Hi, we need a new toy for the two pet-shop chains we supply: a rechargeable ball that rolls round the living room by itself and drags a fluffy tail, so an indoor cat has something to chase. We expect to sell 200,000 a year. The chains reopen our prices every spring and charge returns back to us. So please aim for a factory cost of €4 with the charging lead, and expect the returns to be hair jams, pulled-off tails and toys that stop too soon.

It runs on hard floors. We want a fast setting of at least 0.5 m/s, a slower one for kittens, and 90 minutes of play on a charge. The ball itself should be at least 45 mm across, so that no cat gets it into its mouth whole. Leaving out the tail, the toy has to stay within 75 mm in length, width and height for the shelf box, and toy and lead together should weigh no more than 70 g. The tail should be at least 150 mm long and take a 30 N pull, because a cat will hang on to it.

Owners must be able to clear out hair and change the tail by hand, without tools. It charges over USB-C and has to accept plug bodies up to 12.5 x 6.5 mm, since people will use their phone leads. When it runs into a wall or gets held down, it should try to get away and then give up before anything burns out. It should go to sleep when ignored and wake when touched. Some light from inside would help at dusk.

# The design

**What the floor and the cat can do to it**

The lead takes about 8 g of a 60 g package, so some 52 g stands on the floor. With a friction coefficient of 0.5 and a 25 mm radius, the ball slips at 0.5 × 0.052 × 9.81 × 25 = 6 mN m. More drive torque than that only spins the tread, so the slip protects the gears while it rolls. The tail pull of 30 N is nearly sixty times the toy's weight, and it sizes the outside parts.

**Something outside the ball must stand still**

A closed ball driven by a hanging weight looks simplest. But every point of its surface turns, so the tail would wind up. It is weak too: even in a 75 mm ball, 30 g hung 15 mm low gives 0.030 × 9.81 × 15 = 4.4 mN m, or 0.12 N at the floor. Slip on a 50 mm ball allows about 0.25 N.

So the ball turns between the cheeks of a U-shaped yoke, and the tail hangs from the yoke's middle. The motor's reaction presses the tail side onto the floor, and the ball rolls away from it. On reversal the yoke swings over the top and whips the tail across. Lifting yoke and tail takes about 3 mN m, which is below slip.

Two motors could steer, but they need a second gear train and a second bridge. The €4 aim settles it: one motor, with the heading left to reversals, tail drag and collisions.

**Keeping the weight in the ball**

Motor and cell could sit in the yoke. Their 9.5 g at 35 mm would add 0.0095 × 9.81 × 35 = 3.3 mN m to the 3 mN m lift, which is right at the slip limit, so the ball could spin instead of throwing the yoke over. Everything electrical therefore goes round with the ball. No wire crosses the joint, which saves a slip ring.

**Three gear stages in a 43 mm room**

An N20 motor gives 15,000 rpm free and 0.6 mN m at stall. A ratio of 49 makes that 306 rpm and, at 73 % efficiency with a little lost in the current shunt, 21 mN m. At the slip torque the ball still turns at 306 × (1 − 6/21) = 219 rpm, or 0.57 m/s.

Two stages of 7:1 need 63-tooth wheels on 9-tooth pinions. At module 0.4 the middle wheel would reach 14.4 + 12.6 = 27 mm from the axis. The largest ball that keeps the toy within 75 mm has room for about 26 mm. Three stages of 9:36, 10:35 and 10:35 all run at 9 mm centres and fold round the axis.

The lowest corner of the gear lid then lies 18.4 mm below the axis and 11 mm along it, 21.4 mm from the centre. The shell's room is 21.6 mm. With a 1.7 mm shell and the skin this makes a 50 mm ball; 45 mm would not hold this gearbox.

**The landing after a reversal**

The last wheel stands still with the yoke, and the other gears walk round it. When the yoke lands, I estimate 80 mN m at this wheel, still to be tested. That is 80 / 7 = 11.4 N on the teeth. Over a 2.8 mm face, with a form factor of 0.33, it gives 11.4 / (2.8 × 0.4 × 0.33) = 31 MPa, about half of acetal's yield. But the model's teeth lack the root fillets that this assumes, and the nylon pinion is weaker when moist; fillets must be added and both teeth worked out. There is no clutch, so the controller brakes first and swings the yoke at the slow speed.

Acetal gears run on nylon ones throughout. The two compound gears turn on 1 × 12 mm steel pins. The output wheel is pressed on a 3 mm steel shaft, whose flat drives the right hub.

**Holding the tail, letting go of the ball**

The tail's cord is 2.8 mm thick and passes a 3.1 mm throat in the yoke's socket; a 6 mm knot stops behind it. Each cheek carries 15 N of the pull. Beside the socket the ABS band is about 10 × 2.4 mm, so 15 × 14.8 / 9.6 = 23 MPa, against a yield near 40 MPa.

Each hub ends in a 5 mm square key with two barbed prongs. The solid root of the key takes torque and pull; the barbs only stop the cheek from sliding off. I expect a cheek to snap on at about 25 N and let go at about 40 N. With the yoke off, the owner can clear the hubs and reach the knot.

The hubs are acetal, 6 mm across, and run greased in 2.4 mm long bearings in the shell. The tail's pull presses them with 15 / (6 × 2.4) = 1 MPa on average. No bush or ball bearing is needed, which helps the cost.

**A skin that covers the joints**

A tread overmoulded on each half shell would leave the split and the screws open to hair. One silicone skin covers both. One of its 26 mm side openings stretches over the 46.6 mm shell, and a rib in a groove keeps the port and button in line. Its lips press on the brims of two smoked polycarbonate caps. The caps ring the split bearings, and the right one lets out the light of the lamps.

**Board, cell and port**

Ninety minutes from 150 mAh allows a mean draw of 100 mA. The flat cell, 5 × 15 × 27 mm, lies above the motor, with the board over it and foam between for swelling. The board is trapped between posts and ribs, so it needs no screws. The upper shell has a sprung tongue over the switch and a 13 × 6.5 mm opening for the plug. The skin's flap closes that opening with a stopper in the socket.

Each pair of wires ends in a plug. The cell's has three poles and the motor's two, so the cell cannot be plugged into the motor's socket.

**Making 200,000**

At this volume moulds pay for themselves. Both hubs come from one mould and both caps from another. The yoke's keyways open partly upward and partly downward, so they need no slides; only the tail socket does. The output shaft is headed from wire, because turning it would cut most of a 4.6 mm bar away around its collar.

**Assembly and opening**

The output wheel is first pressed on its shaft and the lid threaded over it. Motor, pinion, pins and compound gears go into the case from its two ends. The lid follows with shaft and wheel and takes two screws, and the right hub slips onto the shaft. The left hub, this drive box, the padded cell and the board drop into the lower shell. The plugs go in, then the upper shell and two screws. Skin, caps and the yoke with its tail follow. A repair shop reaches the cell by taking off yoke, caps and skin, undoing two screws and lifting off the upper shell and the board.

**Against the brief**

- Ball of 45 mm: met, 50 mm in diameter. Between the flat sides it is only 38.8 mm, but the hubs stay in the ball when the yoke is off, and over their keys it measures 2 × 25.4 = 50.8 mm.
- Toy within 75 mm: met. Without the tail it is 66 mm long, 56.6 mm wide and 50 mm high.
- Mass: met, 60 g with the lead against 70 g.
- Tail length: met, 170 mm against 150 mm.
- Fast speed of 0.5 m/s: met by calculation at the cell's rated 3.7 V, 0.57 m/s at the slip limit. At 3.4 V this falls to 0.80 × (3.4 / 3.7 − 6 / 21) = 0.51 m/s, so the controller must switch off there. The slow setting is made by pulsing the motor.
- 90 minutes: not shown. Steady rolling at an estimated 0.11 A would give only about 80 minutes, so the controller rests the ball for a quarter of the time, on the fast setting too: 0.15 / (0.75 × 0.11) = 1.8 h. The ball rolls for about 80 minutes of that. The draw at rest and in reversals has to be added, the charge left at the 3.4 V switch-off taken away, and the buyer must be asked whether rests count as play; if not, the cell is too small.
- 30 N on the tail: missed sideways. The yoke holds a straight pull by calculation. Square to the side, with the ball held, a cheek takes 30 × 41 / 40 = 31 N and the band 31 × 14.8 / 9.6 = 48 MPa, so the band must be thicker beside the socket. The bought cord and its knot are unproven and to be tested.
- Cleaning and tail change by hand: provided for, with the release force to be tested.
- Plug bodies of 12.5 × 6.5 mm: not shown. Of the 0.15 mm to spare at the inner edge of the opening, the board's play on its pegs can take 0.1 mm, so the opening must be widened there. On the outer side the body passes above the shell's edge.
- Getting away, giving up, sleeping and waking: to be tested. The board senses motor current and touch; the rest is software. But a tread slipping at a wall draws about 0.4 × 6 / 21 = 0.11 A, like steady rolling, so how the controller tells them apart must be worked out.
- Light: the windows are drawn, but the lamps are not in the model yet; they must be placed and their brightness tested.
- €4: not costed; parts and assembly must be priced before release. One motor, no slip ring, plain bearings and shared hubs and caps serve it.

Some weak spots remain. The toy cannot steer. The hubs have no seals, and hair can enter the 0.5 mm gap between yoke and cap. This must be solved, as hair jams bring returns: a guard ring must be drawn and tried. The two pressed gear bores need close control. The USB-C socket's pads must be checked against the chosen supplier's drawing.

One I do not accept: a cap that a cat chews out is a loose 28 mm part, and a cat or a small child can choke on it. Safety is missed here. Each cap must be screwed to the shell as well as held by the skin's lip, which costs a few screws, slides in the shell's mould and some assembly time. On the right, the drum of the gear lid ends 14.4 mm along the axis and the shell's end wall 17.3 mm. With 0.4 mm of clearance, 17.3 − 14.4 − 0.4 = 2.5 mm is left for a 1.7 mm screw, and its point takes 1.4 mm of that. The other 1.1 mm is too little thread to trust against teeth. Beside the drum, the light windows and the board's corners are in the way in the upper shell. The lower shell has room only on the motor's side, where the lid ends at 11 mm and leaves 17.3 − 11 − 0.4 = 5.9 mm; screws there alone would leave the cap's far edge to the skin's lip. Screws, windows and board have to be laid out afresh together, and clearing hair by hand past a fixed cap must be tried.

The model below still has the caps without screws, and this holds up its release.

design.py (build123d, millimetres) builds the pieces and their assembly, and ends with product, the parts list, where each made piece names the folder of its shop programs. Its other words: bodies: what moves as one, the first standing still; joins: how the copies of a body hold; joints: a tree, each at 0 in the pose drawn; couples: gears, screws, belts and cables; followers: pushed along until they touch; rolls: how it runs on the floor; cables: drawn only; order: each copy with the way it comes from, and how far; show: about six seconds of the product at work; along: threaded on before the wire is fixed; beside: lies by the product; flexes: a piece that bends as the hinge; in_place: wound, tied or threaded where it sits; limbs: a latch, tab or flap that bends as part of its piece; yearly: how many are made in a year; spec: the ratings, loads, sizes and flows of such a product; drives: what moves each axis; tools: tool points with their payload; tolerances: datums, sizes and fits that matter, by piece. Part 1 of 2:

FILE: design.py
"""Self-rolling cat ball: a treaded ball drives itself round inside a yoke that trails a chenille tail."""

import math
from functools import cache

from build123d import *


# ---- Pose
BALL_R = 25.0  # over the tread
BALL_TURN = 21  # the button, from the top toward the tail
YOKE_TILT = 25  # the tail's side hangs down
DRAFT = 0.75
SLOPE = math.tan(math.radians(DRAFT))
SHUT_OFF = 3.0  # the lean of faces on which cavity and core shut
LEAN = math.tan(math.radians(SHUT_OFF))

# ---- Tread skin
TREAD_H = 0.4
SKIN_R = BALL_R - TREAD_H
SKIN_SIDE = 19.4  # half the width of the ball
SKIN_SHOULDER, SKIN_LIP = 3.0, 0.6  # edge radii
OPENING_R = 13.0
SKIN_GRIP = 0.2  # the skin is drawn tight on the shell
PITCHES = 24
RIB_X = (2.9, 7.4)  # the zigzag ribs, to each side of the equator
RIB_SWING, RIB_W, RIB_TIP, RIB_PHASE = 1.25, 1.6, 0.45, 4.5
BLOCK_LAT = 36
BLOCK = [(-3.8, 2.3), (-3.9, -0.1), (-0.4, -1.9), (0.0, -0.9), (3.8, -1.9), (3.7, 0.2), (0.7, 0.3)]  # lightning block
PLAIN_BLOCKS = (PITCHES - 1, 0, 1)  # left out over the charging port
BUTTON_LAT = 29
RING_R, SYMBOL_R, SYMBOL_LINE, SYMBOL_GAP = 5.0, 3.3, 0.8, 2.4
MARK_LON, MARK_LATS, MARK_L, MARK_W, MARK_LINE = 10, (32, 37.5), 3.4, 1.9, 0.5
FLAP_SLIT, FLAP_HINGE_X, STOPPER_DEPTH, STOPPER_SQUEEZE = 0.4, -8.0, 0.8, 0.3
NAIL_W, NAIL_Z = 6.0, 15.1  # a notch in skin and shell lets a fingernail under the flap's tip
KEEL_W, KEEL_H = 3.0, 0.7  # a rib inside the skin lies in a groove of the lower shell
GATE_W, GATE_H, VESTIGE, GATE_PLAY = 2.5, 1.0, 0.5, 0.4  # a pocket inside the skin takes what is left of the shells' gates

# ---- Shell
SHELL_R, SHELL_WALL = 23.3, 1.7
ROOM_R = SHELL_R - SHELL_WALL
END_OUT, END_IN = 17.3, 16.0  # faces of the end walls
SHELL_BLEND, RIB_BLEND, CROSS_BLEND, KEEL_BLEND = 1.0, 0.4, 0.6, 0.6  # inside corners: end walls to dome, roots of ribs, rib to rib, the keel's groove
LAP_H, LAP_W, LAP_PLAY = 1.2, 0.8, 0.1
JOURNAL_D, JOURNAL_PLAY = 6.0, 0.2  # the acetal hubs run greased in the end walls
BEARING_D, BEARING_X = 8.6, 18.4  # a boss on each end wall lengthens the bearing; the hub cap rings its two halves
BOSS_Y, BOSS_Z, BOSS_FLOOR = 17.9, 5.0, 1.2  # the two shell screws
TUBE_D, TUBE_BORE, BOSS_D = 5.6, 3.6, 3.8
RIB_T, CROSS_RIBS_X = 1.0, (-8.0, -2.0)
WINDOW_Y, WINDOW_W, WINDOW_H = 7.3, 5.6, 10.5  # light windows behind the right cap
TONGUE_X, TONGUE_W, TONGUE_SLIT, PLUNGER_D = (0.0, 13.6), 4.0, 1.0, 2.0
PLUNGER_GAP, TONGUE_BEND = 0.3, 2.8  # the bend, in degrees, closes the gap and works the switch
PORT_X, PORT_W = (-15.7, -9.2), 13.0  # takes a USB-C plug body of 12.5 x 6.5
SCREW_D, SCREW_L, SCREW_HEAD_D, SCREW_HEAD_H = 1.7, 6.0, 3.2, 1.4
PILOT_D, CLEAR_D, LEAD_IN = 1.35, 1.9, 0.3
POST_X, POST_T = (-15.5, -11.7), 1.3  # two posts carry the board beside the USB-C socket and close the cell's pocket
PEG_X, PEG_D, PEG_H, PEG_PLAY = -13.8, 1.2, 2.2, 0.2
PORT_CLAMP_X, CASE_CLAMP_X, CASE_CLAMP_Y = (-12.8, -10.2), (4.4, 7.0), 10.5  # four ribs hold the board down

# ---- Gear train, 49 : 1
MODULE, PRESSURE_ANGLE, SHIFT, ADDENDUM, DEDENDUM, BACKLASH = 0.4, 20, 0.35, 0.9, 1.25, 0.08
WHEEL_ADDENDUM = 1.0  # keeps a tooth in mesh when the journals take up their play
MOTOR_TEETH, FIRST_TEETH, PINION_TEETH, WHEEL_TEETH = 9, 36, 10, 35
STAGE_1, STAGE_2 = FIRST_TEETH / MOTOR_TEETH, WHEEL_TEETH / PINION_TEETH  # the third stage is like the second
CENTRES = MODULE * (PINION_TEETH + WHEEL_TEETH) / 2
FIRST_DROP = 9.5
FIRST_AT = (0, -FIRST_DROP)  # axles as (y, z) in the ball
SECOND_AT = (math.sqrt(CENTRES**2 - (FIRST_DROP / 2) ** 2), -FIRST_DROP / 2)
MOTOR_AT = (-SECOND_AT[0], SECOND_AT[1])
PINION_X = (5.8, 7.7)  # faces along the ball's axis
FIRST_X = (5.8, 7.3, 9.5, 9.8)  # wheel, pinion, then a plain nose that bears on the lid and keeps the teeth off the output wheel
SECOND_X = (7.7, 9.5, 13.2)  # wheel, then pinion
OUTPUT_X = (10.3, 12.5, 13.1)  # back, seat of the shaft's collar, end of the teeth
PIN_D, PIN_L, PIN_X, GEAR_BORE = 1.0, 12.0, 2.6, 1.1
PIN_PLAY, PIN_BOSS_END = 0.6, 15.6  # the lid seats over the longest pin that ISO 2338 allows
WELL_R, WELL_DEPTH = (2.4, 5.2), 0.5  # the gates lie in a ring sunk into the back of each wheel, clear of its thrust face
END_PLAY = 0.1
WHEEL_PRESS, PINION_PRESS = 0.08, 0.06  # both measured over the crests of the knurl
WHEEL_BAND, PINION_BAND = (-0.07, 0.0), (-0.03, 0.03)  # limits of the two pressed bores
MOTOR_PRESS = 0.05

# ---- Gear case and lid
CASE_X = (4.4, 5.5, 10.0)  # back of the bulkhead, floor, rim
CASE_WALL = 1.0
CASE_BLEND, CASE_LAND = CASE_WALL / 2, 0.6  # inside corners of case and lid; their plates reach past the blends of sleeve, tray and drum
CUP_FLOOR = 5.3  # sunk under the gears, so that the first wheel's gate stubs pass 0.4 clear
WHEEL_ROOM, FIRST_ROOM, PINION_ROOM = 7.7, 7.9, 3.2
LID_X = (13.4, 14.4)  # roof of the drum, inside and outside
LID_SCREWS, LID_SCREW_L, LID_PILOT_L = [(14.3, 2.2), (-9.6, -12.6)], 5.0, 4.7  # a driver reaches both past the drum
PIN_BOSS_D, THRUST_D, TIP_BOSS_D = 3.0, 2.8, 4.2
BAR_Z, EAR_X, EAR_Y, EAR_Z = -7.0, 6.4, 19.5, -4.0  # the cross bar and its two ears
FRAME_WALL, FRAME_Y, HORN_Y, HORN_Z = 1.2, 15.0, 11.4, 12.6  # two horns on the bulkhead guide the board
SHELF_Z, SHELF_T, POCKET_Z = 2.5, 1.2, 9.0
POCKET_L, SLEEVE_L, SLOT_PLAY = 13.0, 8.0, 0.1

# ---- Output shaft and hubs
SHAFT_D, TIP_D, COLLAR_D, COLLAR_T = 3.0, 2.0, 4.6, 0.7
SHAFT_END, FLAT_X, FLAT_DEPTH, SHAFT_CHAMFER, SHAFT_PLAY = 18.8, 14.5, 0.5, 0.3, 0.06
HUB_X, FLANGE_D, FLANGE_PLAY = (14.8, 19.4), 8.2, 0.15  # a flange on each side of the bearing keeps the hub in the shell
KEY_W, KEY_PLAY, KEY_END, KEY_LEAD = 5.0, 0.1, 25.4, (1.8, 0.7)  # a square key; its tip tapers
PRONG_X, PRONG_T, PRONG_H, PRONG_SLIT = 20.7, 0.9, 4.0, 1.0  # two slits part the key into a stiff blade and two sprung prongs
CATCH_X, BARB_H, BARB_LAND = 24.0, 0.45, 0.1  # a cheek snaps on with about 25 N and lets go at about 40 N

# ---- Hub caps
CAP_R, CAP_T, CAP_RIM_W, CAP_RIM_H = 12.9, 1.6, 1.4, 0.2
BRIM_R, BRIM_T, BRIM_GRIP, CAP_PLAY = 14.0, 1.0, 0.1, 0.1  # the skin's lip presses on the brim
BRIM_FLAT = 13.4  # a flat on the brim, under the lip, keeps what is left of the gate off the skin

# ---- Yoke
YOKE_R, YOKE_BORE_R, YOKE_OFFSET = 28.2, 25.8, 0.7  # at the seam; the band's centre lies behind the axis
YOKE_DRAFT_OUT, YOKE_DRAFT_IN = 2.0, 0.75
BAND_H, CHEEK_R, RIM_R, SEAM_R = 10.0, 12.2, 0.7, 0.2
CHEEK_BOSS_D, NOSE_DROP = 10.0, 0.5  # the cheek's arc is centred below the seam, for draft
BOSS_BLEND, ROOT_BLEND = 1.0, 0.8  # where the bosses meet the cheeks, and socket and eyelets the band
BARB_ROOM_W = 7.5  # over the key's root each boss is notched from above, so that its keyway needs no slide
SOCKET_D, SOCKET_END, SOCKET_EDGE, MOUTH_D = 9.0, 41.0, 0.8, 5.0
DENT_Y, DENT_X, DENT_L, DENT_W, DENT_DEPTH = (31.8, 37.2), 2.7, 3.4, 1.8, 0.4  # four recesses on the socket's underside
SOCKET_BORE, SOCKET_STEP, THROAT_D, THROAT_L = 6.2, 33.3, 3.1, 1.2
EYE_ANGLE, EYE_AT, EYE_D, EYE_HOLE, EYE_H, EYE_EDGE = 36, 30.7, 8.6, 5.4, 2.2, 0.7

# ---- Tail: x, y and radius of the pile where it lies on the floor
TAIL = [(-1, -39.5, 2.5), (-7.5, -45.5, 6.5), (-8, -54.5, 9), (-1.5, -67, 9), (-3, -78, 9), (-12.5, -85, 9), (-27, -91, 8),
        (-37, -100.5, 7), (-35, -112, 7.5), (-20.5, -124.5, 5.5), (-9, -135, 4), (-7, -145, 3), (-5, -160, 2.6), (-2.5, -167, 2.4), (0, -171, 2.4)]
CORD_D, STRAND_D, STRAND_AT, STRAND_LAY = 2.8, 1.5, 0.6, 7.0  # three strands, one turn in each lay
KNOT_D = 6.0
TAIL_KNEE, TAIL_BEND, TAIL_SWING = 42.5, 45, 20  # where the cord bends; its range and its usual wag in degrees
TUFT_PITCH, TUFT_DEPTH, TUFT_SCATTER = 2.2, 0.3, 2.3

# ---- Motor, cell and board
MOTOR_D, MOTOR_FLATS, MOTOR_L, MOTOR_BOSS_D, MOTOR_BOSS_L = 12.0, 10.0, 15.0, 4.0, 0.8  # N20 can
MOTOR_SHAFT_D, MOTOR_SHAFT_L, TAG_Y, TAG_L, MOTOR_EDGE = 1.0, 3.3, 4.3, 1.5, 0.5
CELL = (15.0, 27.0, 5.0)  # size 501525, over its protection circuit; its room is 16 x 27.6 x 6.4
CELL_X, CELL_Z = (CASE_X[0] + POST_X[1]) / 2, SHELF_Z + SHELF_T
PAD, PAD_CORNER = (9.0, 18.0, 2.0), 1.0  # squeezed by 30 % between cell and board; it gives way as the cell swells
BOARD_Z, BOARD_T = 10.1, 1.0
BOARD_TOP = BOARD_Z + BOARD_T
BOARD_HALF = [(-15.7, 8.5), (-11.5, 12.7), (4.3, 12.7), (4.3, 11.2), (13.0, 11.2), (15.0, 9.2)]
BOARD_CORNER = 0.6
PEGS = [(PEG_X, MOTOR_AT[0]), (PEG_X, -MOTOR_AT[0])]
USB_X, USB_SHELL, USB_MOUTH, USB_H = -12.6, (8.94, 3.16), (8.34, 2.56), 6.5  # USB Type-C receptacle
USB_STAKES, STAKE_HOLE, STAKE_L = [(x, y) for x in (-1.4, 1.4) for y in (-3.2, 3.2)], 0.7, 0.8
SWITCH_X = round(SHELL_R * math.sin(math.radians(BUTTON_LAT)), 1)
SWITCH, SWITCH_H, SWITCH_TRAVEL = (3.2, 4.2, 1.7), 2.5, 0.25
WIRE_SOCKET_X, WIRE_SOCKET_Y = -7.0, 6.5
SH_BODY, SH_FRONT, SH_PLUG, SH_DEPTH, SH_GRIP = (4.0, 4.25, 2.9), 2.6, (3.0, 5.0, 1.9), 3.0, 0.02  # JST SH, two poles: the motor's
SH_PITCH = 1.0  # the cell's has three poles, the middle one empty: its plug is too wide for the motor's socket
WIRE_D = 0.6

# ---- Charging lead
LEAD_AT, LEAD_TURN, LEAD_D = (-116, 15, 0), 25, 3.5
A_SHELL, A_GRIP = (12.0, 12.0, 4.5), (17.5, 15.0, 7.5)  # USB Type-A plug
C_SHELL, C_GRIP, C_AT = (6.7, 8.25, 2.4), (17.5, 11.0, 6.0), (-2.0, -24.0)  # USB Type-C plug
LEAD_PLUGS = [((0, 0), A_SHELL, A_GRIP), (C_AT, C_SHELL, C_GRIP)]
RELIEF_D, RELIEF_L = 4.8, 7.0
LEAD_BEND = 17.0
LEAD_COIL = [(-39, 0, 3.75), (-45, 0, 5.5), (-76, 0, 5.5), (-88, -20, 1.8), (-76, -40, 1.8), (-54, -40, 1.8), (-45, -23, 1.8), (-45, -3, 1.8), (-56, 14, 1.8),
             (-84, 14, 1.8), (-99, -6, 3.0), (-89, -24, 5.8), (-44, -24, 5.8), (-37.5, -24, 3.0)]

BALL = Pos(0, 0, BALL_R) * Rot(BALL_TURN, 0, 0)
YOKE = Pos(0, 0, BALL_R) * Rot(YOKE_TILT, 0, 0)
KNEE = (YOKE * Pos(0, -TAIL_KNEE, 0)).position
ON_FLOOR = (Align.CENTER, Align.CENTER, Align.MIN)


def across(x):
    """The plane across the ball's axis at x; a sketch on it has the ball's y and z."""
    return Plane.YZ.offset(x)


def on_ball(latitude, longitude, radius):
    """The tangent plane of the ball; its x runs toward the right hub."""
    return Plane(Rot(longitude, 0, 0) * Rot(0, latitude, 0) * Pos(0, 0, radius))


def panel(y0, y1, z0, z1):
    """A rectangle between two corners."""
    with BuildSketch() as sketch:
        with Locations(((y0 + y1) / 2, (z0 + z1) / 2)):
            Rectangle(abs(y1 - y0), abs(z1 - z0))
    return sketch.sketch


def wrap(circles, grow=0.0):
    """The outline drawn tight round circles (centre, radius) that are listed anticlockwise."""
    corners = []
    for (a, ra), (b, rb) in zip(circles, circles[1:] + circles[:1]):
        way = math.atan2(b[1] - a[1], b[0] - a[0]) - math.acos((ra - rb) / math.dist(a, b))
        corners += [(c[0] + (r + grow) * math.cos(way), c[1] + (r + grow) * math.sin(way)) for c, r in ((a, ra), (b, rb))]
    with BuildSketch() as sketch:
        with BuildLine():
            for k in range(0, len(corners), 2):
                side = Line(corners[k], corners[k + 1])
                TangentArc(corners[k + 1], corners[(k + 2) % len(corners)], tangent=side % 1)
        make_face()
    return sketch.sketch


def flatted(diameter, flats):
    """The section of the motor's can."""
    with BuildSketch() as sketch:
        Circle(diameter / 2)
        Rectangle(2 * diameter, flats, mode=Mode.INTERSECT)
    return sketch.sketch


def blended(body, fitting, radius):
    """The two as one, with a fillet where they meet."""
    with BuildPart() as part:
        add(body)
        add(fitting)
        fillet(new_edges(body, fitting, combined=part.part), radius)
    return part.part


# ---------------------------------------------------------------- skin
@cache
def barrel(radius, half_width):
    """A ball with two drafted flat ends: the outside or the inside of the shell."""
    with BuildPart() as part:
        Sphere(radius, rotation=(0, 90, 0))
        with BuildSketch(Plane.XZ):
            top = half_width - BALL_R * SLOPE
            Polygon((half_width, 0), (top, BALL_R), (-top, BALL_R), (-half_width, 0), (-top, -BALL_R), (top, -BALL_R), align=None)
        extrude(amount=BALL_R, both=True, mode=Mode.INTERSECT)
    return part.part


def rib_pitch():
    """One pitch of the four zigzag ribs."""
    half = math.radians(180 / PITCHES)
    with BuildPart() as part:
        with BuildSketch(Plane.XY.offset(SKIN_R - 4)):
            for x in RIB_X:
                reach = math.sqrt(BALL_R**2 - x**2) * math.sin(half)
                lean, crest, foot = 2 * RIB_SWING / reach, x + RIB_SWING + RIB_W / 2, x - RIB_SWING - RIB_W / 2
                side = [(crest - lean * RIB_TIP, RIB_TIP), (crest - lean * (reach + RIB_TIP), reach + RIB_TIP),
                        (foot + lean * RIB_TIP, reach + RIB_TIP), (foot + lean * RIB_TIP, reach - RIB_TIP)]
                Polygon(*side, (crest - RIB_W, 0), *[(u, -v) for u, v in reversed(side)], align=None)
            mirror(about=Plane.YZ)
        extrude(amount=5)
        with BuildSketch(Plane.YZ):
            far = 2 * BALL_R
            Polygon((0, 0), (far * math.tan(half), far), (-far * math.tan(half), far), align=None)
        extrude(amount=BALL_R, both=True, mode=Mode.INTERSECT)
    return part.part


def tread():
    """Ribs, lightning blocks, power symbol and port mark, standing proud of the ball."""
    step = 360 / PITCHES
    pitch = rib_pitch()
    with BuildPart() as part:
        with Locations(*[Rot(RIB_PHASE + k * step, 0, 0) for k in range(PITCHES)]):
            add(pitch)
        with BuildSketch(*[on_ball(BLOCK_LAT, k * step, SHELL_R) for k in range(PITCHES)]):
            Polygon(*reversed(BLOCK), align=None)
        extrude(amount=3)
        with BuildSketch(*[on_ball(-BLOCK_LAT, k * step, SHELL_R) for k in range(PITCHES) if k not in PLAIN_BLOCKS]):
            Polygon(*[(-u, v) for u, v in BLOCK], align=None)
        extrude(amount=3)
        button = on_ball(BUTTON_LAT, 0, SKIN_R - 4)
        with BuildSketch(button):
            Circle(RING_R - SYMBOL_LINE / 2)
        extrude(amount=8, both=True, mode=Mode.SUBTRACT)
        with BuildSketch(button):
            Circle(SYMBOL_R)
            Circle(SYMBOL_R - SYMBOL_LINE, mode=Mode.SUBTRACT)
            Rectangle(RING_R, SYMBOL_GAP, align=(Align.MAX, Align.CENTER), mode=Mode.SUBTRACT)
            with Locations((-SYMBOL_R / 2 + SYMBOL_LINE / 2, 0)):
                SlotOverall(SYMBOL_R + SYMBOL_LINE, SYMBOL_LINE)
        extrude(amount=5)
        with BuildSketch(button):
            Circle(RING_R)
            Circle(RING_R - SYMBOL_LINE, mode=Mode.SUBTRACT)
        extrude(amount=5)
        with BuildSketch(on_ball(-MARK_LATS[0], MARK_LON, SHELL_R)):
            SlotOverall(MARK_L, MARK_LINE, rotation=90)
        extrude(amount=3)
        with BuildSketch(on_ball(-MARK_LATS[1], MARK_LON, SHELL_R)):
            SlotOverall(MARK_L, MARK_W, rotation=90)
            SlotOverall(MARK_L - 2 * MARK_LINE, MARK_W - 2 * MARK_LINE, rotation=90, mode=Mode.SUBTRACT)
        extrude(amount=3)
        Sphere(BALL_R, rotation=(0, 90, 0), mode=Mode.INTERSECT)
    return part.part


def keel(width):
    """The strip along the bottom meridian by which the skin is clocked on the shell."""
    with BuildPart() as part:
        with BuildSketch(Plane.XZ):
            Circle(BALL_R)
            Circle(SHELL_R - KEEL_H, mode=Mode.SUBTRACT)
            add(panel(-BALL_R, BALL_R, -BALL_R, -BRIM_R), mode=Mode.INTERSECT)
        extrude(amount=width / 2, both=True)
        fillet(part.edges().filter_by(GeomType.CIRCLE).sort_by(SortBy.RADIUS)[:2], KEEL_BLEND)
    return part.part


def nail_notch(end):
    """The way in for a fingernail, from the left side of the ball to x = end."""
    with BuildPart() as part:
        with BuildSketch(across(end)):
            with Locations((0, NAIL_Z)):
                RectangleRounded(NAIL_W, NAIL_W, 0.5, align=(Align.CENTER, Align.MIN))
        extrude(amount=-SKIN_SIDE - end)
    return part.part


def flap_cut():
    """The slit round the port's flap, which is hinged toward the equator, and the notch at its tip."""
    tip = PORT_X[0] - 2 * FLAP_SLIT
    with BuildPart() as part:
        with BuildSketch(Plane.XY.offset(OPENING_R)):
            add(panel(tip - FLAP_SLIT, FLAP_HINGE_X, -PORT_W / 2 - FLAP_SLIT, PORT_W / 2 + FLAP_SLIT))
            add(panel(tip, 0, -PORT_W / 2, PORT_W / 2), mode=Mode.SUBTRACT)
        extrude(amount=BALL_R)
        add(nail_notch(tip))
    return part.part


def gate_pocket():
    """The room over the gates of both shells, which lie side by side at the split."""
    with BuildPart() as part:
        with BuildSketch(Plane.XZ.offset(-ROOM_R)):
            RectangleRounded(GATE_W + 2 * GATE_PLAY, 2 * (GATE_H + GATE_PLAY), GATE_PLAY)
        extrude(amount=-SHELL_WALL - VESTIGE)
    return part.part


@cache
def skin_room():
    """What the skin is moulded round: shell, gates and brims, less the keel and the stopper that holds the flap shut in the USB-C socket."""
    with BuildPart() as part:
        add(barrel(SHELL_R - SKIN_GRIP, END_OUT))
        add(gate_pocket())
        Cylinder(BRIM_R, 2 * (END_OUT + BRIM_T - BRIM_GRIP), rotation=(0, 90, 0))
        add(keel(KEEL_W), mode=Mode.SUBTRACT)
        with BuildSketch(Plane.XY.offset(BOARD_TOP + USB_H - STOPPER_DEPTH)):
            with Locations((USB_X, 0)):
                SlotOverall(*(size + STOPPER_SQUEEZE for size in USB_MOUTH), rotation=90)
        extrude(amount=USB_H, mode=Mode.SUBTRACT)
    return part.part


def make_skin():
    pattern, room = tread(), skin_room()
    with BuildPart() as part:
        with BuildSketch() as section:
            Circle(SKIN_R)
            Rectangle(2 * SKIN_SIDE, BALL_R, align=(Align.CENTER, Align.MIN), mode=Mode.INTERSECT)
            fillet(section.vertices().group_by(Axis.Y)[-1], SKIN_SHOULDER)
            Rectangle(2 * BALL_R, 2 * OPENING_R, mode=Mode.SUBTRACT)
            fillet(section.vertices().group_by(Axis.Y)[0], SKIN_LIP)
        revolve(axis=Axis.X)
        add(pattern)
        add(room, mode=Mode.SUBTRACT)
        add(flap_cut(), mode=Mode.SUBTRACT)
    return part.part


# ---------------------------------------------------------------- shells
def bearing_bosses():
    with BuildPart() as part:
        Cylinder(BEARING_D / 2, 2 * BEARING_X, rotation=(0, 90, 0))
        chamfer(part.edges().filter_by(GeomType.CIRCLE), 2 * END_PLAY)
    return part.part


@cache
def shell_room():
    """The hollow of the ball, rounded where the end walls meet the dome."""
    with BuildPart() as part:
        add(barrel(ROOM_R, END_IN))
        fillet([e for e in part.edges() if abs(e.center().X) > END_IN - 1], SHELL_BLEND)
    return part.part


def half_shell(side):
    """The plain half on that side of the split, with its share of the lap joint."""
    with BuildPart() as lap:
        if side < 0:
            Cylinder(ROOM_R + LAP_W - LAP_PLAY, LAP_H - END_PLAY, align=ON_FLOOR)
            Cylinder(ROOM_R, LAP_H, align=ON_FLOOR, mode=Mode.SUBTRACT)
            Box(2 * (END_IN - END_PLAY), 2 * BALL_R, BALL_R, mode=Mode.INTERSECT)
        else:
            Cylinder(ROOM_R + LAP_W, LAP_H, align=ON_FLOOR)
            add(barrel(SHELL_R, END_IN), mode=Mode.INTERSECT)
    with BuildPart() as part:
        add(barrel(SHELL_R, END_OUT))
        add(bearing_bosses())
        add(shell_room(), mode=Mode.SUBTRACT)
        split(bisect_by=Plane.XY, keep=Keep.TOP if side > 0 else Keep.BOTTOM)
        add(lap.part, mode=Mode.ADD if side < 0 else Mode.SUBTRACT)
        with BuildSketch(Plane.YZ):  # the bearings, relieved at the split so that no edge scrapes the hubs
            bore = (JOURNAL_D + JOURNAL_PLAY) / 2
            Circle(bore)
            RegularPolygon(bore + LEAD_IN, 4)
        extrude(amount=BALL_R, both=True, mode=Mode.SUBTRACT)
    return part.part


def rib(x0, x1, y0, y1, top, side):
    """A drafted rib from its free edge at z = top into the dome on that side."""
    height = BALL_R - side * top
    grow = height * SLOPE
    with BuildPart() as part:
        with BuildSketch(Plane.XY.offset(side * BALL_R)):
            add(panel(min(x0, x1) - grow, max(x0, x1) + grow, min(y0, y1) - grow, max(y0, y1) + grow))
        extrude(amount=-side * height, taper=DRAFT)
    return part.part


def screw_posts(diameter, top, side):
    """The two drafted posts of the shell screws, from z = top into the dome on that side."""
    with BuildPart() as part:
        with BuildSketch(Plane.XY.offset(top + side * BALL_R)):
            with Locations((0, BOSS_Y), (0, -BOSS_Y)):
                Circle(diameter / 2 + BALL_R * SLOPE)
        extrude(amount=-side * BALL_R, taper=DRAFT)
    return part.part


def screw_wells():
    return screw_posts(TUBE_BORE, BOSS_Z - BOSS_FLOOR, -1)


def footed(shell, ribs):
    """The half shell with these ribs or posts, blended into it where their roots climb its wall."""
    with BuildPart() as fitting:
        add(ribs)
        add(barrel(SHELL_R - 1, END_OUT - 0.5), mode=Mode.INTERSECT)
    with BuildPart() as part:
        add([shell, fitting.part])
        roots = new_edges(shell, fitting.part, combined=part.part)
        fillet(roots.filter_by(lambda e: e.bounding_box().size.Z > END_PLAY / 2), RIB_BLEND)
    return part.part


def make_lower_shell():
    motor_y, motor_z = (MOTOR_AT[0] - RIB_T / 2, MOTOR_AT[0] + RIB_T / 2), MOTOR_AT[1] - MOTOR_FLATS / 2
    with BuildPart() as posts:  # of the board; one also stops the motor
        for _, y in PEGS:
            add(rib(-END_OUT, POST_X[1], y - POST_T / 2, y + POST_T / 2, BOARD_Z, -1))
        add(rib(-BALL_R, POST_X[0] - BOARD_Z * SLOPE, -BALL_R, BALL_R, -END_PLAY, 1), mode=Mode.SUBTRACT)  # room for the upper shell
        with Locations(*[(*at, BOARD_Z) for at in PEGS]):
            Cylinder(PEG_D / 2, PEG_H, align=ON_FLOOR)
        chamfer(posts.edges().group_by(Axis.Z)[-1], LEAD_IN)
    with BuildPart() as tubes:
        add(screw_posts(TUBE_D, BOSS_Z, -1))
        for s in (1, -1):
            add(rib(0, END_IN, s * (BOSS_Y - RIB_T / 2), s * (BOSS_Y + RIB_T / 2), -END_PLAY, -1))  # takes an ear of the gear case
            add(rib(-RIB_T / 2, RIB_T / 2, s * BOSS_Y, s * BALL_R, -END_PLAY, -1))
    with BuildPart() as cradle:
        add(rib(CROSS_RIBS_X[0], CASE_X[0] - SLEEVE_L - 0.5, *motor_y, motor_z - SLOT_PLAY, -1))  # carries the motor
        add(rib(CROSS_RIBS_X[0], PIN_X - 2.5, -motor_y[0], -motor_y[1], SHELF_Z, -1))  # carries the cell's shelf
        spans = ((-BALL_R, BALL_R), (MOTOR_AT[0] - MOTOR_FLATS / 2, -MOTOR_AT[0]))  # the second lies under the motor's sleeve
        add([rib(x - RIB_T / 2, x + RIB_T / 2, *span, motor_z - FRAME_WALL - END_PLAY, -1) for x, span in zip(CROSS_RIBS_X, spans)])
        fillet(cradle.edges(Select.NEW).filter_by(lambda e: e.bounding_box().size.Z > RIB_T), CROSS_BLEND)
    under_split = Plane.XY.offset(-END_PLAY)
    shell = half_shell(-1)
    for ribs in (posts.part.split(under_split, Keep.BOTTOM), tubes.part, cradle.part):
        shell = footed(shell, ribs)
    with BuildPart() as part:
        add(shell)
        add(posts.part.split(under_split, Keep.TOP))
        with BuildSketch(Plane.XZ):  # notches for the ears
            x0, x1 = CASE_X[0] - SLOT_PLAY, EAR_X + SLOT_PLAY
            Polygon((x0, EAR_Z), (x1, EAR_Z), (x1 + END_PLAY, 1), (x0 - END_PLAY, 1), align=None)
        extrude(amount=ROOM_R - 1.5, both=True, mode=Mode.SUBTRACT)
        add(screw_wells(), mode=Mode.SUBTRACT)
        add(keel(KEEL_W), mode=Mode.SUBTRACT)
        with Locations((0, BOSS_Y, BOSS_Z), (0, -BOSS_Y, BOSS_Z)):
            Cylinder(CLEAR_D / 2, 4 * BOSS_FLOOR, mode=Mode.SUBTRACT)
    return part.part


def make_upper_shell():
    with BuildPart() as inside:
        add(screw_posts(BOSS_D, BOSS_Z, 1))
        for s in (1, -1):
            add(rib(TUBE_D / 2 + 0.4, EAR_X + 1, s * (BOSS_Y - RIB_T / 2), s * (BOSS_Y + RIB_T / 2), SLOT_PLAY, 1))  # holds the ear down
            add(rib(0, END_IN, s * (BOSS_Y - RIB_T / 2), s * (BOSS_Y + RIB_T / 2), BOSS_Z + 0.5, 1))
            add(rib(-RIB_T / 2, RIB_T / 2, s * BOSS_Y, s * BALL_R, BOSS_Z + 0.5, 1))
            for span, y in ((PORT_CLAMP_X, s * MOTOR_AT[0]), (CASE_CLAMP_X, s * CASE_CLAMP_Y)):  # over the posts and over the bulkhead
                add(rib(*span, y - RIB_T / 2, y + RIB_T / 2, BOARD_TOP + SLOT_PLAY, 1))
        with Locations((SWITCH_X, 0, BOARD_TOP + SWITCH_H + PLUNGER_GAP)):  # plunger
            Cone(PLUNGER_D / 2, PLUNGER_D / 2 + 10 * SLOPE, 10, align=ON_FLOOR)
        add(barrel(SHELL_R - 1, END_OUT - 0.5), mode=Mode.INTERSECT)
    with BuildPart() as part:
        add(half_shell(1))
        add(inside.part)
        with Locations((0, BOSS_Y, BOSS_Z), (0, -BOSS_Y, BOSS_Z)):
            Cylinder(PILOT_D / 2, SCREW_L, align=ON_FLOOR, mode=Mode.SUBTRACT)
            Cone(PILOT_D / 2 + LEAD_IN, PILOT_D / 2, LEAD_IN, align=ON_FLOOR, mode=Mode.SUBTRACT)
        with BuildSketch(Plane.XY.offset(BOARD_TOP)):
            add(panel(TONGUE_X[0], TONGUE_X[1] + TONGUE_SLIT, -TONGUE_W / 2 - TONGUE_SLIT, TONGUE_W / 2 + TONGUE_SLIT))
            add(panel(TONGUE_X[0] - 1, TONGUE_X[1], -TONGUE_W / 2, TONGUE_W / 2), mode=Mode.SUBTRACT)
            add(panel(*PORT_X, -PORT_W / 2, PORT_W / 2))
        extrude(amount=BALL_R, mode=Mode.SUBTRACT)
        add(nail_notch(USB_X), mode=Mode.SUBTRACT)
        with BuildSketch(Plane.YZ):
            with Locations((WINDOW_Y, 0), (-WINDOW_Y, 0)):
                Trapezoid(WINDOW_W, WINDOW_H, 90 - SHUT_OFF, align=(Align.CENTER, Align.MIN))
        extrude(amount=BALL_R, mode=Mode.SUBTRACT)
    return part.part


# ---------------------------------------------------------------- drive box
GEAR_ROOM = [((0, 0), WHEEL_ROOM), (MOTOR_AT, PINION_ROOM), (FIRST_AT, FIRST_ROOM), (SECOND_AT, WHEEL_ROOM)]
DRUM_ROOM = [((0, 0), WHEEL_ROOM), (SECOND_AT, PINION_ROOM)]


def dot(at, diameter):
    """A circle round an axle or a screw."""
    with BuildSketch() as sketch:
        with Locations(at):
            Circle(diameter / 2)
    return sketch.sketch


def rooted(outline, face, end):
    """A drafted feature that rises from the wall at x = face to x = end, with its foot blended into that wall."""
    with BuildPart() as part:
        with BuildSketch(across(face)):
            add(outline)
        extrude(amount=end - face, taper=DRAFT)
        with BuildSketch(across(face)):
            Circle(BALL_R)
        wall = extrude(amount=math.copysign(CASE_WALL, face - end))
        fillet(part.edges().filter_by_position(Axis.X, face - END_PLAY, face + END_PLAY).filter_by(lambda e: e not in wall.edges()), CASE_BLEND)
        split(bisect_by=across(face), keep=Keep.TOP if end > face else Keep.BOTTOM)
    return part.part


def cupped(outline, mouth, floor):
    """A drafted room from x = mouth to x = floor, rounded at its floor."""
    with BuildPart() as part:
        with BuildSketch(across(mouth)):
            add(outline)
        extrude(amount=floor - mouth, taper=DRAFT)
        fillet(part.edges().group_by(Axis.X)[-1 if floor > mouth else 0], CASE_BLEND)
    return part.part


def make_gear_case():
    back, floor, rim = CASE_X
    shoulder, boss_end = BOSS_Y - RIB_T / 2 - 0.15, PIN_X - FRAME_WALL
    sleeve = Pos(*MOTOR_AT) * flatted(MOTOR_D + 2 * FRAME_WALL, MOTOR_FLATS + 2 * FRAME_WALL)
    land = Pos(*MOTOR_AT) * flatted(MOTOR_D + 2 * (FRAME_WALL + CASE_LAND), MOTOR_FLATS + 2 * (FRAME_WALL + CASE_LAND))
    with BuildSketch() as saddle:  # the board lies on it, between two horns with a lead-in
        half = [(FRAME_Y + CASE_LAND, -1), (FRAME_Y + CASE_LAND, HORN_Z), (HORN_Y + 0.8, HORN_Z), (HORN_Y, HORN_Z - 0.8), (HORN_Y, BOARD_Z)]
        Polygon(*half, *[(-y, z) for y, z in reversed(half)], align=None)
    with BuildSketch() as tray:  # open above, for the cell
        add(panel(-FRAME_Y, FRAME_Y, SHELF_Z, POCKET_Z))
        fillet(tray.vertices().group_by(Axis.Y)[0], CASE_BLEND + FRAME_WALL)
        add(panel(FRAME_WALL - FRAME_Y, FRAME_Y - FRAME_WALL, CELL_Z, HORN_Z), mode=Mode.SUBTRACT)
        fillet(tray.vertices().filter_by_position(Axis.Y, CELL_Z - END_PLAY, CELL_Z + END_PLAY), CASE_BLEND)
    # Each feature rises with draft from the back of the bulkhead: its outline, and the x where it ends.
    bulkhead = [(land, floor), (saddle.sketch, floor)]
    bar = [(panel(-shoulder, shoulder, BAR_Z, 0), EAR_X), (panel(-EAR_Y, EAR_Y, EAR_Z, 0), EAR_X)]
    posts = [panel(-RIB_T / 2, RIB_T / 2, WHEEL_ROOM, BOARD_Z), *[dot(at, BOSS_D) for at in LID_SCREWS]]
    seats = [(dot(FIRST_AT, PIN_BOSS_D), boss_end), (dot(SECOND_AT, PIN_BOSS_D), boss_end), (dot((0, 0), TIP_BOSS_D), boss_end), (sleeve, back - SLEEVE_L)]
    pocket = [(tray.sketch, back - POCKET_L), (panel(-SHAFT_D / 2, SHAFT_D / 2, 0, CELL_Z - 0.5), boss_end)]
    with BuildPart() as part:
        for outline, end in bulkhead + bar:
            with BuildSketch(across(back)):
                add(outline)
            extrude(amount=end - back, taper=DRAFT)
        with BuildSketch(across(back)):  # the cup of the gears
            add(wrap(GEAR_ROOM, CASE_WALL))
        extrude(amount=rim - back, taper=DRAFT)
        fillet(part.edges(Select.NEW).filter_by(Plane.YZ).filter_by_position(Axis.X, floor - END_PLAY, EAR_X + END_PLAY), CASE_BLEND)
        with BuildSketch(across(back)):
            add(posts)
        extrude(amount=rim - back, taper=DRAFT)
        for outline, end in seats + pocket:
            add(rooted(outline, back, end))
        add(cupped(wrap(GEAR_ROOM), rim, CUP_FLOOR), mode=Mode.SUBTRACT)
        for at, face in ((FIRST_AT, FIRST_X[0]), (SECOND_AT, SECOND_X[0])):  # thrust bosses
            with BuildSketch(across(CUP_FLOOR)):
                add(dot(at, THRUST_D))
            extrude(amount=face - END_PLAY - CUP_FLOOR, taper=DRAFT)
        mouth = 2 * (SLOT_PLAY + SLEEVE_L * SLOPE)
        add(cupped(Pos(*MOTOR_AT) * flatted(MOTOR_D + mouth, MOTOR_FLATS + mouth), back - SLEEVE_L, back), mode=Mode.SUBTRACT)
        with BuildSketch(across(back)):
            add(dot(MOTOR_AT, MOTOR_BOSS_D - MOTOR_PRESS))
        extrude(amount=floor - back, mode=Mode.SUBTRACT)
        with BuildSketch(across(PIN_X)):
            with Locations(FIRST_AT, SECOND_AT):
                Circle(PIN_D / 2)
        extrude(amount=rim, mode=Mode.SUBTRACT)
        with BuildSketch(across(floor)):  # journal of the output shaft's tip
            Circle(TIP_D / 2 + END_PLAY)
        extrude(amount=PIN_X - 2 * END_PLAY - floor, taper=DRAFT, mode=Mode.SUBTRACT)
        with Locations(*[across(rim).location * Pos(*at) * Rot(180, 0, 0) for at in LID_SCREWS]):
            Cone((PILOT_D + LID_PILOT_L * SLOPE) / 2, (PILOT_D - LID_PILOT_L * SLOPE) / 2, LID_PILOT_L, align=ON_FLOOR, mode=Mode.SUBTRACT)
            Cone(PILOT_D / 2 + LEAD_IN, PILOT_D / 2, LEAD_IN, align=ON_FLOOR, mode=Mode.SUBTRACT)
        with Locations(across(FIRST_X[0] - END_PLAY).location * Pos(*FIRST_AT) * Rot(180, 0, 0), across(SECOND_X[0] - END_PLAY).location * Pos(*SECOND_AT) * Rot(180, 0, 0)):
            Cone((PIN_D + LEAD_IN) / 2, (PIN_D - LEAD_IN) / 2, LEAD_IN, align=ON_FLOOR, mode=Mode.SUBTRACT)
    return part.part


def make_gear_lid():
    rim, (roof, top), pin_end = CASE_X[2], LID_X, PIN_X + PIN_L + PIN_PLAY
    with BuildPart() as part:
        with BuildSketch(across(rim)):
            add(wrap([((0, 0), WHEEL_ROOM + CASE_LAND), *GEAR_ROOM[1:]], CASE_WALL))
            with Locations(*LID_SCREWS):
                Circle(BOSS_D / 2)
        extrude(amount=CASE_WALL)
        add(rooted(wrap(DRUM_ROOM, CASE_WALL), rim + CASE_WALL, top))  # drum over the output gear
        fillet(part.edges().group_by(Axis.X)[-1], CASE_BLEND + CASE_WALL)
        for at, face in ((FIRST_AT, rim + CASE_WALL), (SECOND_AT, top)):
            add(rooted(dot(at, PIN_BOSS_D), face, PIN_BOSS_END))
        add(cupped(wrap(DRUM_ROOM), rim, roof), mode=Mode.SUBTRACT)
        with BuildSketch(across(rim)):
            Circle(SHAFT_D / 2 + END_PLAY)
            with Locations(FIRST_AT, SECOND_AT):  # blind, so that the pins are captive
                Circle((PIN_D + END_PLAY / 2) / 2)
            with Locations(*LID_SCREWS):
                Circle(CLEAR_D / 2)
        extrude(amount=pin_end - rim, mode=Mode.SUBTRACT)
        with Locations(across(rim).location * Pos(*FIRST_AT), across(roof).location * Pos(*SECOND_AT)):
            Cone(PIN_D / 2 + LEAD_IN, PIN_D / 2, LEAD_IN, align=ON_FLOOR, mode=Mode.SUBTRACT)
    return part.part


def teeth(count, shift, addendum=ADDENDUM):
    """An involute gear outline, with a tooth on +x."""
    angle, pitch_r = math.radians(PRESSURE_ANGLE), MODULE * count / 2
    base, tip, root = pitch_r * math.cos(angle), pitch_r + MODULE * (addendum + shift), pitch_r - MODULE * (DEDENDUM - shift)
    thickness = MODULE * (math.pi / 2 + 2 * shift * math.tan(angle)) - BACKLASH / 2
    involute = lambda a: math.tan(a) - a
    half = lambda r: thickness / (2 * pitch_r) + involute(angle) - involute(math.acos(min(base / r, 1)))
    at = lambda r, side: (r * math.cos(half(r)), side * r * math.sin(half(r)))
    start, foot = max(base, root + 0.1), root - 0.2
    with BuildSketch() as tooth:
        with BuildLine():
            Polyline(at(start, -1), at(foot, -1), at(foot, 1), at(start, 1))
            for side in (-1, 1):
                ThreePointArc(at(start, side), at((start + tip) / 2, side), at(tip, side))
            Line(at(tip, -1), at(tip, 1))
        make_face()
    with BuildSketch() as sketch:
        Circle(root)
        with PolarLocations(0, count):
            add(tooth.sketch)
    return sketch.sketch


def gear(steps, bore, wheel=True):
    """Toothed steps (outline, height) on one bore, which has a lead-in at its far end. A wheel has the well for its gates."""
    with BuildPart() as part:
        for outline, height in steps:
            with BuildSketch():
                add(outline)
            extrude(amount=height)
        Hole(bore / 2)
        chamfer(part.edges().filter_by(GeomType.CIRCLE).filter_by(lambda e: e.is_closed).group_by(SortBy.RADIUS)[0].sort_by(Axis.Z)[-1], END_PLAY * 2)
        if wheel:
            with BuildSketch(Plane.XZ):
                with Locations((sum(WELL_R) / 2, 0)):
                    Trapezoid(WELL_R[1] - WELL_R[0], WELL_DEPTH, 60, align=(Align.CENTER, Align.MIN))
            revolve(axis=Axis.Z, mode=Mode.SUBTRACT)
    return part.part


def make_pinion():
    return gear([(teeth(MOTOR_TEETH, SHIFT), PINION_X[1] - PINION_X[0])], MOTOR_SHAFT_D - PINION_PRESS, wheel=False)


def make_first_gear():
    back, wheel, pinion, nose = FIRST_X
    return gear([(teeth(FIRST_TEETH, -SHIFT), wheel - back), (teeth(PINION_TEETH, SHIFT), pinion - back), (dot((0, 0), THRUST_D), nose - back)], GEAR_BORE)


def make_second_gear():
    return gear([(teeth(WHEEL_TEETH, -SHIFT, WHEEL_ADDENDUM), SECOND_X[1] - SECOND_X[0]), (teeth(PINION_TEETH, SHIFT), SECOND_X[2] - SECOND_X[0])], GEAR_BORE)


def make_output_gear():
    back, seat, front = OUTPUT_X
    wheel = gear([(teeth(WHEEL_TEETH, -SHIFT, WHEEL_ADDENDUM), front - back)], SHAFT_D - WHEEL_PRESS)
    with BuildPart() as part:
        add(wheel)
        with Locations((0, 0, seat - back)):  # the teeth reach on round the shaft's collar
            Cylinder(COLLAR_D / 2 + LEAD_IN, front - seat, align=ON_FLOOR, mode=Mode.SUBTRACT)
            Cone(SHAFT_D / 2 - LEAD_IN, SHAFT_D / 2 + LEAD_IN, 2 * LEAD_IN, mode=Mode.SUBTRACT)
    return part.part


def meshed(at, count, mate_at, mate_count, mate_turn):
    """The turn at which a gear's gaps face the teeth of its mate."""
    way = math.degrees(math.atan2(at[1] - mate_at[1], at[0] - mate_at[0]))
    return way + 180 - (180 - mate_count * (way - mate_turn)) / count


SHOULDER_X = OUTPUT_X[0] - 0.4  # the thin tip passes the rims of both wheels
OUTPUT_PROFILE = [(0, PIN_X), (TIP_D / 2 - SHAFT_CHAMFER, PIN_X), (TIP_D / 2, PIN_X + SHAFT_CHAMFER), (TIP_D / 2, SHOULDER_X),  # as (radius, z)
                  (SHAFT_D / 2 - SHAFT_CHAMFER, SHOULDER_X), (SHAFT_D / 2, SHOULDER_X + SHAFT_CHAMFER), (SHAFT_D / 2, OUTPUT_X[1]),
                  (COLLAR_D / 2, OUTPUT_X[1]), (COLLAR_D / 2, OUTPUT_X[1] + COLLAR_T), (SHAFT_D / 2, OUTPUT_X[1] + COLLAR_T),
                  (SHAFT_D / 2, SHAFT_END - SHAFT_CHAMFER), (SHAFT_D / 2 - SHAFT_CHAMFER, SHAFT_END), (0, SHAFT_END)]


def make_output_shaft():
    with BuildPart() as part:
        with BuildSketch(Plane.XZ):
            Polygon(*OUTPUT_PROFILE, align=None)
        revolve(axis=Axis.Z)
        with Locations((SHAFT_D / 2 - FLAT_DEPTH, 0, FLAT_X)):  # drives the hub
            Box(SHAFT_D, SHAFT_D, SHAFT_END, align=(Align.MIN, Align.CENTER, Align.MIN), mode=Mode.SUBTRACT)
    return part.part


def hub_bore():
    """The D-hole: a slip fit on the output shaft. In the left hub it stays empty."""
    bore = (SHAFT_D + SHAFT_PLAY) / 2
    with BuildPart() as part:
        with BuildSketch(Plane.XY.offset(HUB_X[0])):
            Circle(bore)
            with Locations((bore - FLAT_DEPTH, 0)):
                Rectangle(SHAFT_D, SHAFT_D, align=(Align.MIN, Align.CENTER), mode=Mode.SUBTRACT)
        extrude(amount=SHAFT_END + LEAD_IN - HUB_X[0])
        with Locations((0, 0, HUB_X[0])):
            Cone(bore + LEAD_IN, bore - FLAT_DEPTH - END_PLAY, LEAD_IN + FLAT_DEPTH + END_PLAY, align=ON_FLOOR)
    return part.part


def make_hub():
    (back, face), flat = HUB_X, KEY_W / 2
    neck, foot = (END_IN - FLANGE_PLAY, BEARING_X + FLANGE_PLAY), CATCH_X - KEY_PLAY / 2
    with BuildPart() as part:
        with BuildSketch(Plane.XZ):
            r, flange = JOURNAL_D / 2, FLANGE_D / 2
            Polygon((0, back), (flange, back), (flange, neck[0] - LEAD_IN), (flange - LEAD_IN, neck[0]), (r, neck[0]), (r, neck[1]),
                    (flange - LEAD_IN, neck[1]), (flange, neck[1] + LEAD_IN), (flange, face), (0, face), align=None)
        revolve(axis=Axis.Z)
        with BuildSketch(Plane.XY.offset(face)):  # the key's solid root takes the torque and the tail's pull, and fills the boss's notch
            add(panel(-flat, flat, -flat, flange))
            Circle(flange, mode=Mode.INTERSECT)
        extrude(amount=PRONG_X - face)
        with BuildSketch(Plane.YZ):  # blade
            half = [(flat, PRONG_X), (flat, KEY_END - KEY_LEAD[0]), (flat - KEY_LEAD[1], KEY_END)]
            Polygon(*half, *[(-y, z) for y, z in reversed(half)], align=None)
        extrude(amount=flat - PRONG_T - PRONG_SLIT, both=True)
        with BuildSketch(Plane.XZ):  # prongs; the barbs slope 45 degrees to let go and 30 to go in
            inner, crest = flat - PRONG_T, foot + BARB_H
            Polygon((inner - LEAD_IN, PRONG_X), (flat, PRONG_X), (flat, foot), (flat + BARB_H, crest), (flat + BARB_H, crest + BARB_LAND),
                    (flat - KEY_PLAY, KEY_END), (inner, KEY_END), (inner, PRONG_X + LEAD_IN), align=None)
            mirror(about=Plane.YZ)
        extrude(amount=PRONG_H / 2, both=True)
        add(hub_bore(), mode=Mode.SUBTRACT)
    return part.part


def make_hub_cap():
    brim, face, bore = END_OUT + BRIM_T, END_OUT + CAP_T, (BEARING_D + CAP_PLAY) / 2
    with BuildPart() as part:
        with BuildSketch(Plane.XZ) as section:
            Polygon((bore, END_OUT + LEAD_IN), (bore + LEAD_IN, END_OUT), (BRIM_R - LEAD_IN, END_OUT), (BRIM_R, END_OUT + LEAD_IN), (BRIM_R, brim),
                    (CAP_R, brim), (CAP_R, face), (CAP_R - CAP_RIM_H, face + CAP_RIM_H), (CAP_R - CAP_RIM_W, face + CAP_RIM_H),
                    (CAP_R - CAP_RIM_W - 0.5, face), (bore, face), align=None)
            fillet(section.vertices().sort_by_distance((CAP_R, brim))[0], LEAD_IN)
        revolve(axis=Axis.Z)
        split(bisect_by=Plane.YZ.offset(BRIM_FLAT), keep=Keep.BOTTOM)
    return part.part


# ---------------------------------------------------------------- yoke and tail
def keyway(width, side):
    """The drafted section of a channel that holds the key and is open to that side."""
    near, far = -side * (KEY_W + KEY_PLAY) / 2, side * CHEEK_BOSS_D
    half = [(width / 2, near), (width / 2 + abs(far - near) * SLOPE, far)]
    with BuildSketch() as sketch:
        Polygon(*(half + [(-y, z) for y, z in reversed(half)])[::side], align=None)
    return sketch.sketch


def key_step():
    """The leaning plane on which the two parts of the keyway meet; it rises from the floor at the end of the key's root."""
    return Plane((PRONG_X, 0, -(KEY_W + KEY_PLAY) / 2), z_dir=(1, 0, -LEAN))

def key_mouth():
    """The first part of the keyway in the right cheek's boss: open above, with a floor and a lead-in."""
    with BuildPart() as part:
        with BuildSketch(across(HUB_X[1])):
            add(keyway(KEY_W + KEY_PLAY, 1))
        extrude(amount=CATCH_X - HUB_X[1])
        split(bisect_by=key_step(), keep=Keep.BOTTOM)
        with BuildSketch(across(HUB_X[1] + LEAD_IN)):
            add(keyway(KEY_W + KEY_PLAY, 1))
        extrude(amount=-LEAD_IN, taper=-45)
    return part.part


def key_tunnel():
    """The rest of it: open below, and wider at its end, where the barbs catch."""
    with BuildPart() as part:
        with BuildSketch(across(HUB_X[1])):
            add(keyway(KEY_W + KEY_PLAY, -1))
        extrude(amount=CATCH_X - HUB_X[1])
        split(bisect_by=key_step(), keep=Keep.TOP)
        with BuildSketch(across(CATCH_X)):
            add(wrap([((0, 0), BARB_ROOM_W / 2), ((0, -CHEEK_BOSS_D), BARB_ROOM_W / 2 + LEAD_IN)]))
        extrude(amount=YOKE_R - CATCH_X)
        with Locations((0, -YOKE_OFFSET, -CHEEK_BOSS_D)):  # it ends at the cheek
            Cone(YOKE_BORE_R + CHEEK_BOSS_D * SLOPE / 2, YOKE_BORE_R - CHEEK_BOSS_D * SLOPE, 1.5 * CHEEK_BOSS_D, align=ON_FLOOR, mode=Mode.INTERSECT)
    return part.part


def cord_way():
    """The mouth of the tail socket, which narrows by a funnel to the throat."""
    throat, lean = -SOCKET_STEP - THROAT_L, (SOCKET_END - SOCKET_STEP) * SLOPE
    with BuildPart() as part:
        with BuildSketch():
            Polygon((0, -SOCKET_STEP), (0, -SOCKET_END), (MOUTH_D / 2 + LEAD_IN, -SOCKET_END), (MOUTH_D / 2, LEAD_IN - SOCKET_END),
                    (MOUTH_D / 2 - lean, throat - THROAT_L), (THROAT_D / 2, throat), (THROAT_D / 2, -SOCKET_STEP), align=None)
        revolve(axis=Axis.Y)
    return part.part


def knot_room():
    """The hole behind the throat, from the inside of the band."""
    with BuildPart() as part:
        with BuildSketch(Plane.XZ.offset(SOCKET_STEP)):
            Circle(SOCKET_BORE / 2)
        extrude(amount=YOKE_BORE_R - 1 - SOCKET_STEP, taper=-DRAFT)
    return part.part


def socket_dents():
    with BuildPart() as part:
        with BuildSketch():
            with Locations(*[(s * DENT_X, -y) for s in (1, -1) for y in DENT_Y]):
                RectangleRounded(DENT_W, DENT_L, 0.5)
        extrude(amount=-SOCKET_D)
        Cylinder(SOCKET_D / 2 - DENT_DEPTH, 2 * SOCKET_END, rotation=(90, 0, 0), mode=Mode.SUBTRACT)
    return part.part


def half_band():
    """The band and its two round cheeks above the seam, drafted away from it."""
    high = CHEEK_R + 1
    outer, inner = YOKE_R - high * math.tan(math.radians(YOKE_DRAFT_OUT)), YOKE_BORE_R + high * math.tan(math.radians(YOKE_DRAFT_IN))
    centre, rear = Axis((0, -YOKE_OFFSET, 0), (0, 0, 1)), -YOKE_R - YOKE_OFFSET
    with BuildPart() as part:
        with BuildSketch(Plane.YZ):
            with Locations((-YOKE_OFFSET, 0)):
                Polygon((YOKE_BORE_R, 0), (YOKE_R, 0), (outer, high), (inner, high), align=None)
        revolve(axis=centre)
        with BuildSketch(Plane.YZ):
            add(wrap([((-NOSE_DROP, -NOSE_DROP), CHEEK_R + NOSE_DROP), ((rear - 1, 0), BAND_H / 2 - 0.5)]))
        extrude(amount=2 * YOKE_R, both=True, mode=Mode.INTERSECT)
        rim = [f for f in part.faces() if f.geom_type != GeomType.CONE and f.bounding_box().max.Z > 1]
        fillet([e for f in rim for e in f.edges() if e.geom_type != GeomType.LINE and e.bounding_box().max.Z > 1], RIM_R)
    return part.part


def eyelet():
    """A U-shaped loop whose legs stand on the band, pointing to -y."""
    leg = EYE_AT - YOKE_BORE_R - 0.5
    with BuildPart() as part:
        with BuildSketch():
            for width, mode in ((EYE_D, Mode.ADD), (EYE_HOLE, Mode.SUBTRACT)):
                Circle(width / 2, mode=mode)
                Rectangle(width, leg, align=(Align.CENTER, Align.MIN), mode=mode)
        extrude(amount=EYE_H / 2, both=True)
        fillet([e for e in part.edges().filter_by(Plane.XY) if e.center().Y < leg - END_PLAY], EYE_EDGE)
    return part.part


def seam():
    """The fine bead that the mould's parting leaves round the outside."""
    with BuildPart() as part:
        with Locations((0, -YOKE_OFFSET, 0)):
            Torus(YOKE_R - SEAM_R / 2, SEAM_R, rotation=(0, 0, 90))
        with Locations((0, CHEEK_R - 2, 0)):
            Box(3 * YOKE_R, YOKE_R, 1, align=(Align.CENTER, Align.MIN, Align.CENTER), mode=Mode.SUBTRACT)
    return part.part


def make_yoke():
    middle, loop = (YOKE_R + YOKE_BORE_R) / 2, eyelet()
    with BuildPart() as bosses:
        with BuildSketch(across(HUB_X[1])):
            Circle(CHEEK_BOSS_D / 2)
        extrude(amount=middle - HUB_X[1])
        fillet(bosses.edges().sort_by(Axis.X)[0], RIM_R)
        mirror(about=Plane.YZ)
        split(bisect_by=Plane.XY)
    with BuildPart() as frame:
        add(blended(half_band(), bosses.part, BOSS_BLEND))
        mirror(about=Plane.XY)
    with BuildPart() as fittings:
        with BuildSketch(Plane.XZ.offset(middle + YOKE_OFFSET - 0.2)):
            Circle(SOCKET_D / 2)
        extrude(amount=SOCKET_END - middle - YOKE_OFFSET + 0.2)
        fillet(fittings.edges().sort_by(Axis.Y)[0], SOCKET_EDGE)
        with Locations(*[Pos(0, -YOKE_OFFSET) * Rot(0, 0, a) * Pos(0, -EYE_AT) for a in (EYE_ANGLE, -EYE_ANGLE)]):
            add(loop)
    with BuildPart() as part:
        add(blended(frame.part, fittings.part, ROOT_BLEND))
        add(seam())
        for hollow in (key_mouth(), key_tunnel()):
            add([hollow, hollow.mirror(Plane.YZ)], mode=Mode.SUBTRACT)
        add([cord_way(), knot_room(), socket_dents()], mode=Mode.SUBTRACT)
    return part.part


def make_tail():
    points = [Vector(KNEE.X, KNEE.Y)] + [Vector(x, y) for x, y, _ in TAIL]
    radii = [CORD_D / 2 - 0.2] + [r for _, _, r in TAIL]
    run = [sum((b - a).length for a, b in zip(points[:k], points[1:k + 1])) for k in range(len(points))]
    spine = Edge.make_spline(points, parameters=run).geom_adaptor()
    rings = 2 * round(run[-1] / TUFT_PITCH)
    sections = []
    for n in range(rings + 1):
        s = run[-1] * n / rings
        k = min(sum(s >= mark for mark in run), len(run) - 1)
        radius = radii[k - 1] + (radii[k] - radii[k - 1]) * (s - run[k - 1]) / (run[k] - run[k - 1])
        at, heading = Vector(*spine.Value(s).Coord()), Vector(*spine.DN(s, 1).Coord())
        plane = Plane(at + Vector(0, 0, max(radius, KNEE.Z if s < run[3] else 0)), x_dir=(0, 0, -1), z_dir=heading)
        parting = TUFT_DEPTH * (1 + 0.5 * math.sin(n * TUFT_SCATTER)) if n % 2 else 0
        sections.append(plane * Circle(radius - parting))
    sections += [plane.offset(radius * math.sin(a) * 0.6) * Circle(radius * math.cos(a)) for a in (0.4, 0.8, 1.2)]  # the blunt tip
    with BuildPart() as part:
        loft(sections, ruled=True)
        with Locations(KNEE):
            Sphere(CORD_D / 2, mode=Mode.SUBTRACT)
    return part.part


def make_tail_cord():
    """The bare end of the tail's twisted core, with the knot that seats behind the socket's throat."""
    knot = TAIL_KNEE - SOCKET_STEP + math.sqrt(KNOT_D**2 - THROAT_D**2) / 2
    with BuildPart() as part:
        with BuildSketch(mode=Mode.PRIVATE) as strands:
            with PolarLocations(STRAND_AT, 3):
                Circle(STRAND_D / 2)
        add(Solid.extrude_linear_with_rotation(strands.face(), (0, 0, 0), (0, 0, knot), 360 * knot / STRAND_LAY))
        Sphere(CORD_D / 2)
        with Locations((0, 0, knot)):
            Sphere(KNOT_D / 2)
    return part.part


# ---------------------------------------------------------------- electrics and standard parts
def make_board():
    with BuildPart() as part:
        with BuildSketch() as outline:
            Polygon(*[(x, -y) for x, y in BOARD_HALF], *reversed(BOARD_HALF), align=None)
            fillet(outline.vertices(), BOARD_CORNER)
            with Locations(*[(USB_X + x, y) for x, y in USB_STAKES]):
                Circle(STAKE_HOLE / 2, mode=Mode.SUBTRACT)
            with Locations(*PEGS):
                Circle((PEG_D + PEG_PLAY) / 2, mode=Mode.SUBTRACT)
        extrude(amount=BOARD_T)
    return part.part


def make_usb_socket():
    with BuildPart() as part:
        with BuildSketch():
            SlotOverall(*USB_SHELL, rotation=90)
        extrude(amount=USB_H)
        with BuildSketch(Plane.XY.offset(USB_H)):
            SlotOverall(*USB_MOUTH, rotation=90)
        extrude(amount=0.8 - USB_H, mode=Mode.SUBTRACT)
        Box(0.7, 6.7, USB_H - 1, align=ON_FLOOR)
        with BuildSketch():
            with Locations(*USB_STAKES):
                Rectangle(0.3, 0.5)
        extrude(amount=STAKE_L, both=True)
    return part.part


def make_switch_body():
    with BuildPart() as part:
        Box(*SWITCH, align=ON_FLOOR)
        with Locations((0, 0, SWITCH[2] - 0.5 - SWITCH_TRAVEL)):
            Cylinder(1.25, SWITCH_H, align=ON_FLOOR, mode=Mode.SUBTRACT)
    return part.part


def make_switch_stem():
    with BuildPart() as part:
        with Locations((0, 0, SWITCH[2] - 0.5)):
            Cylinder(1.2, SWITCH_H - SWITCH[2] + 0.5, align=ON_FLOOR)
    return part.part
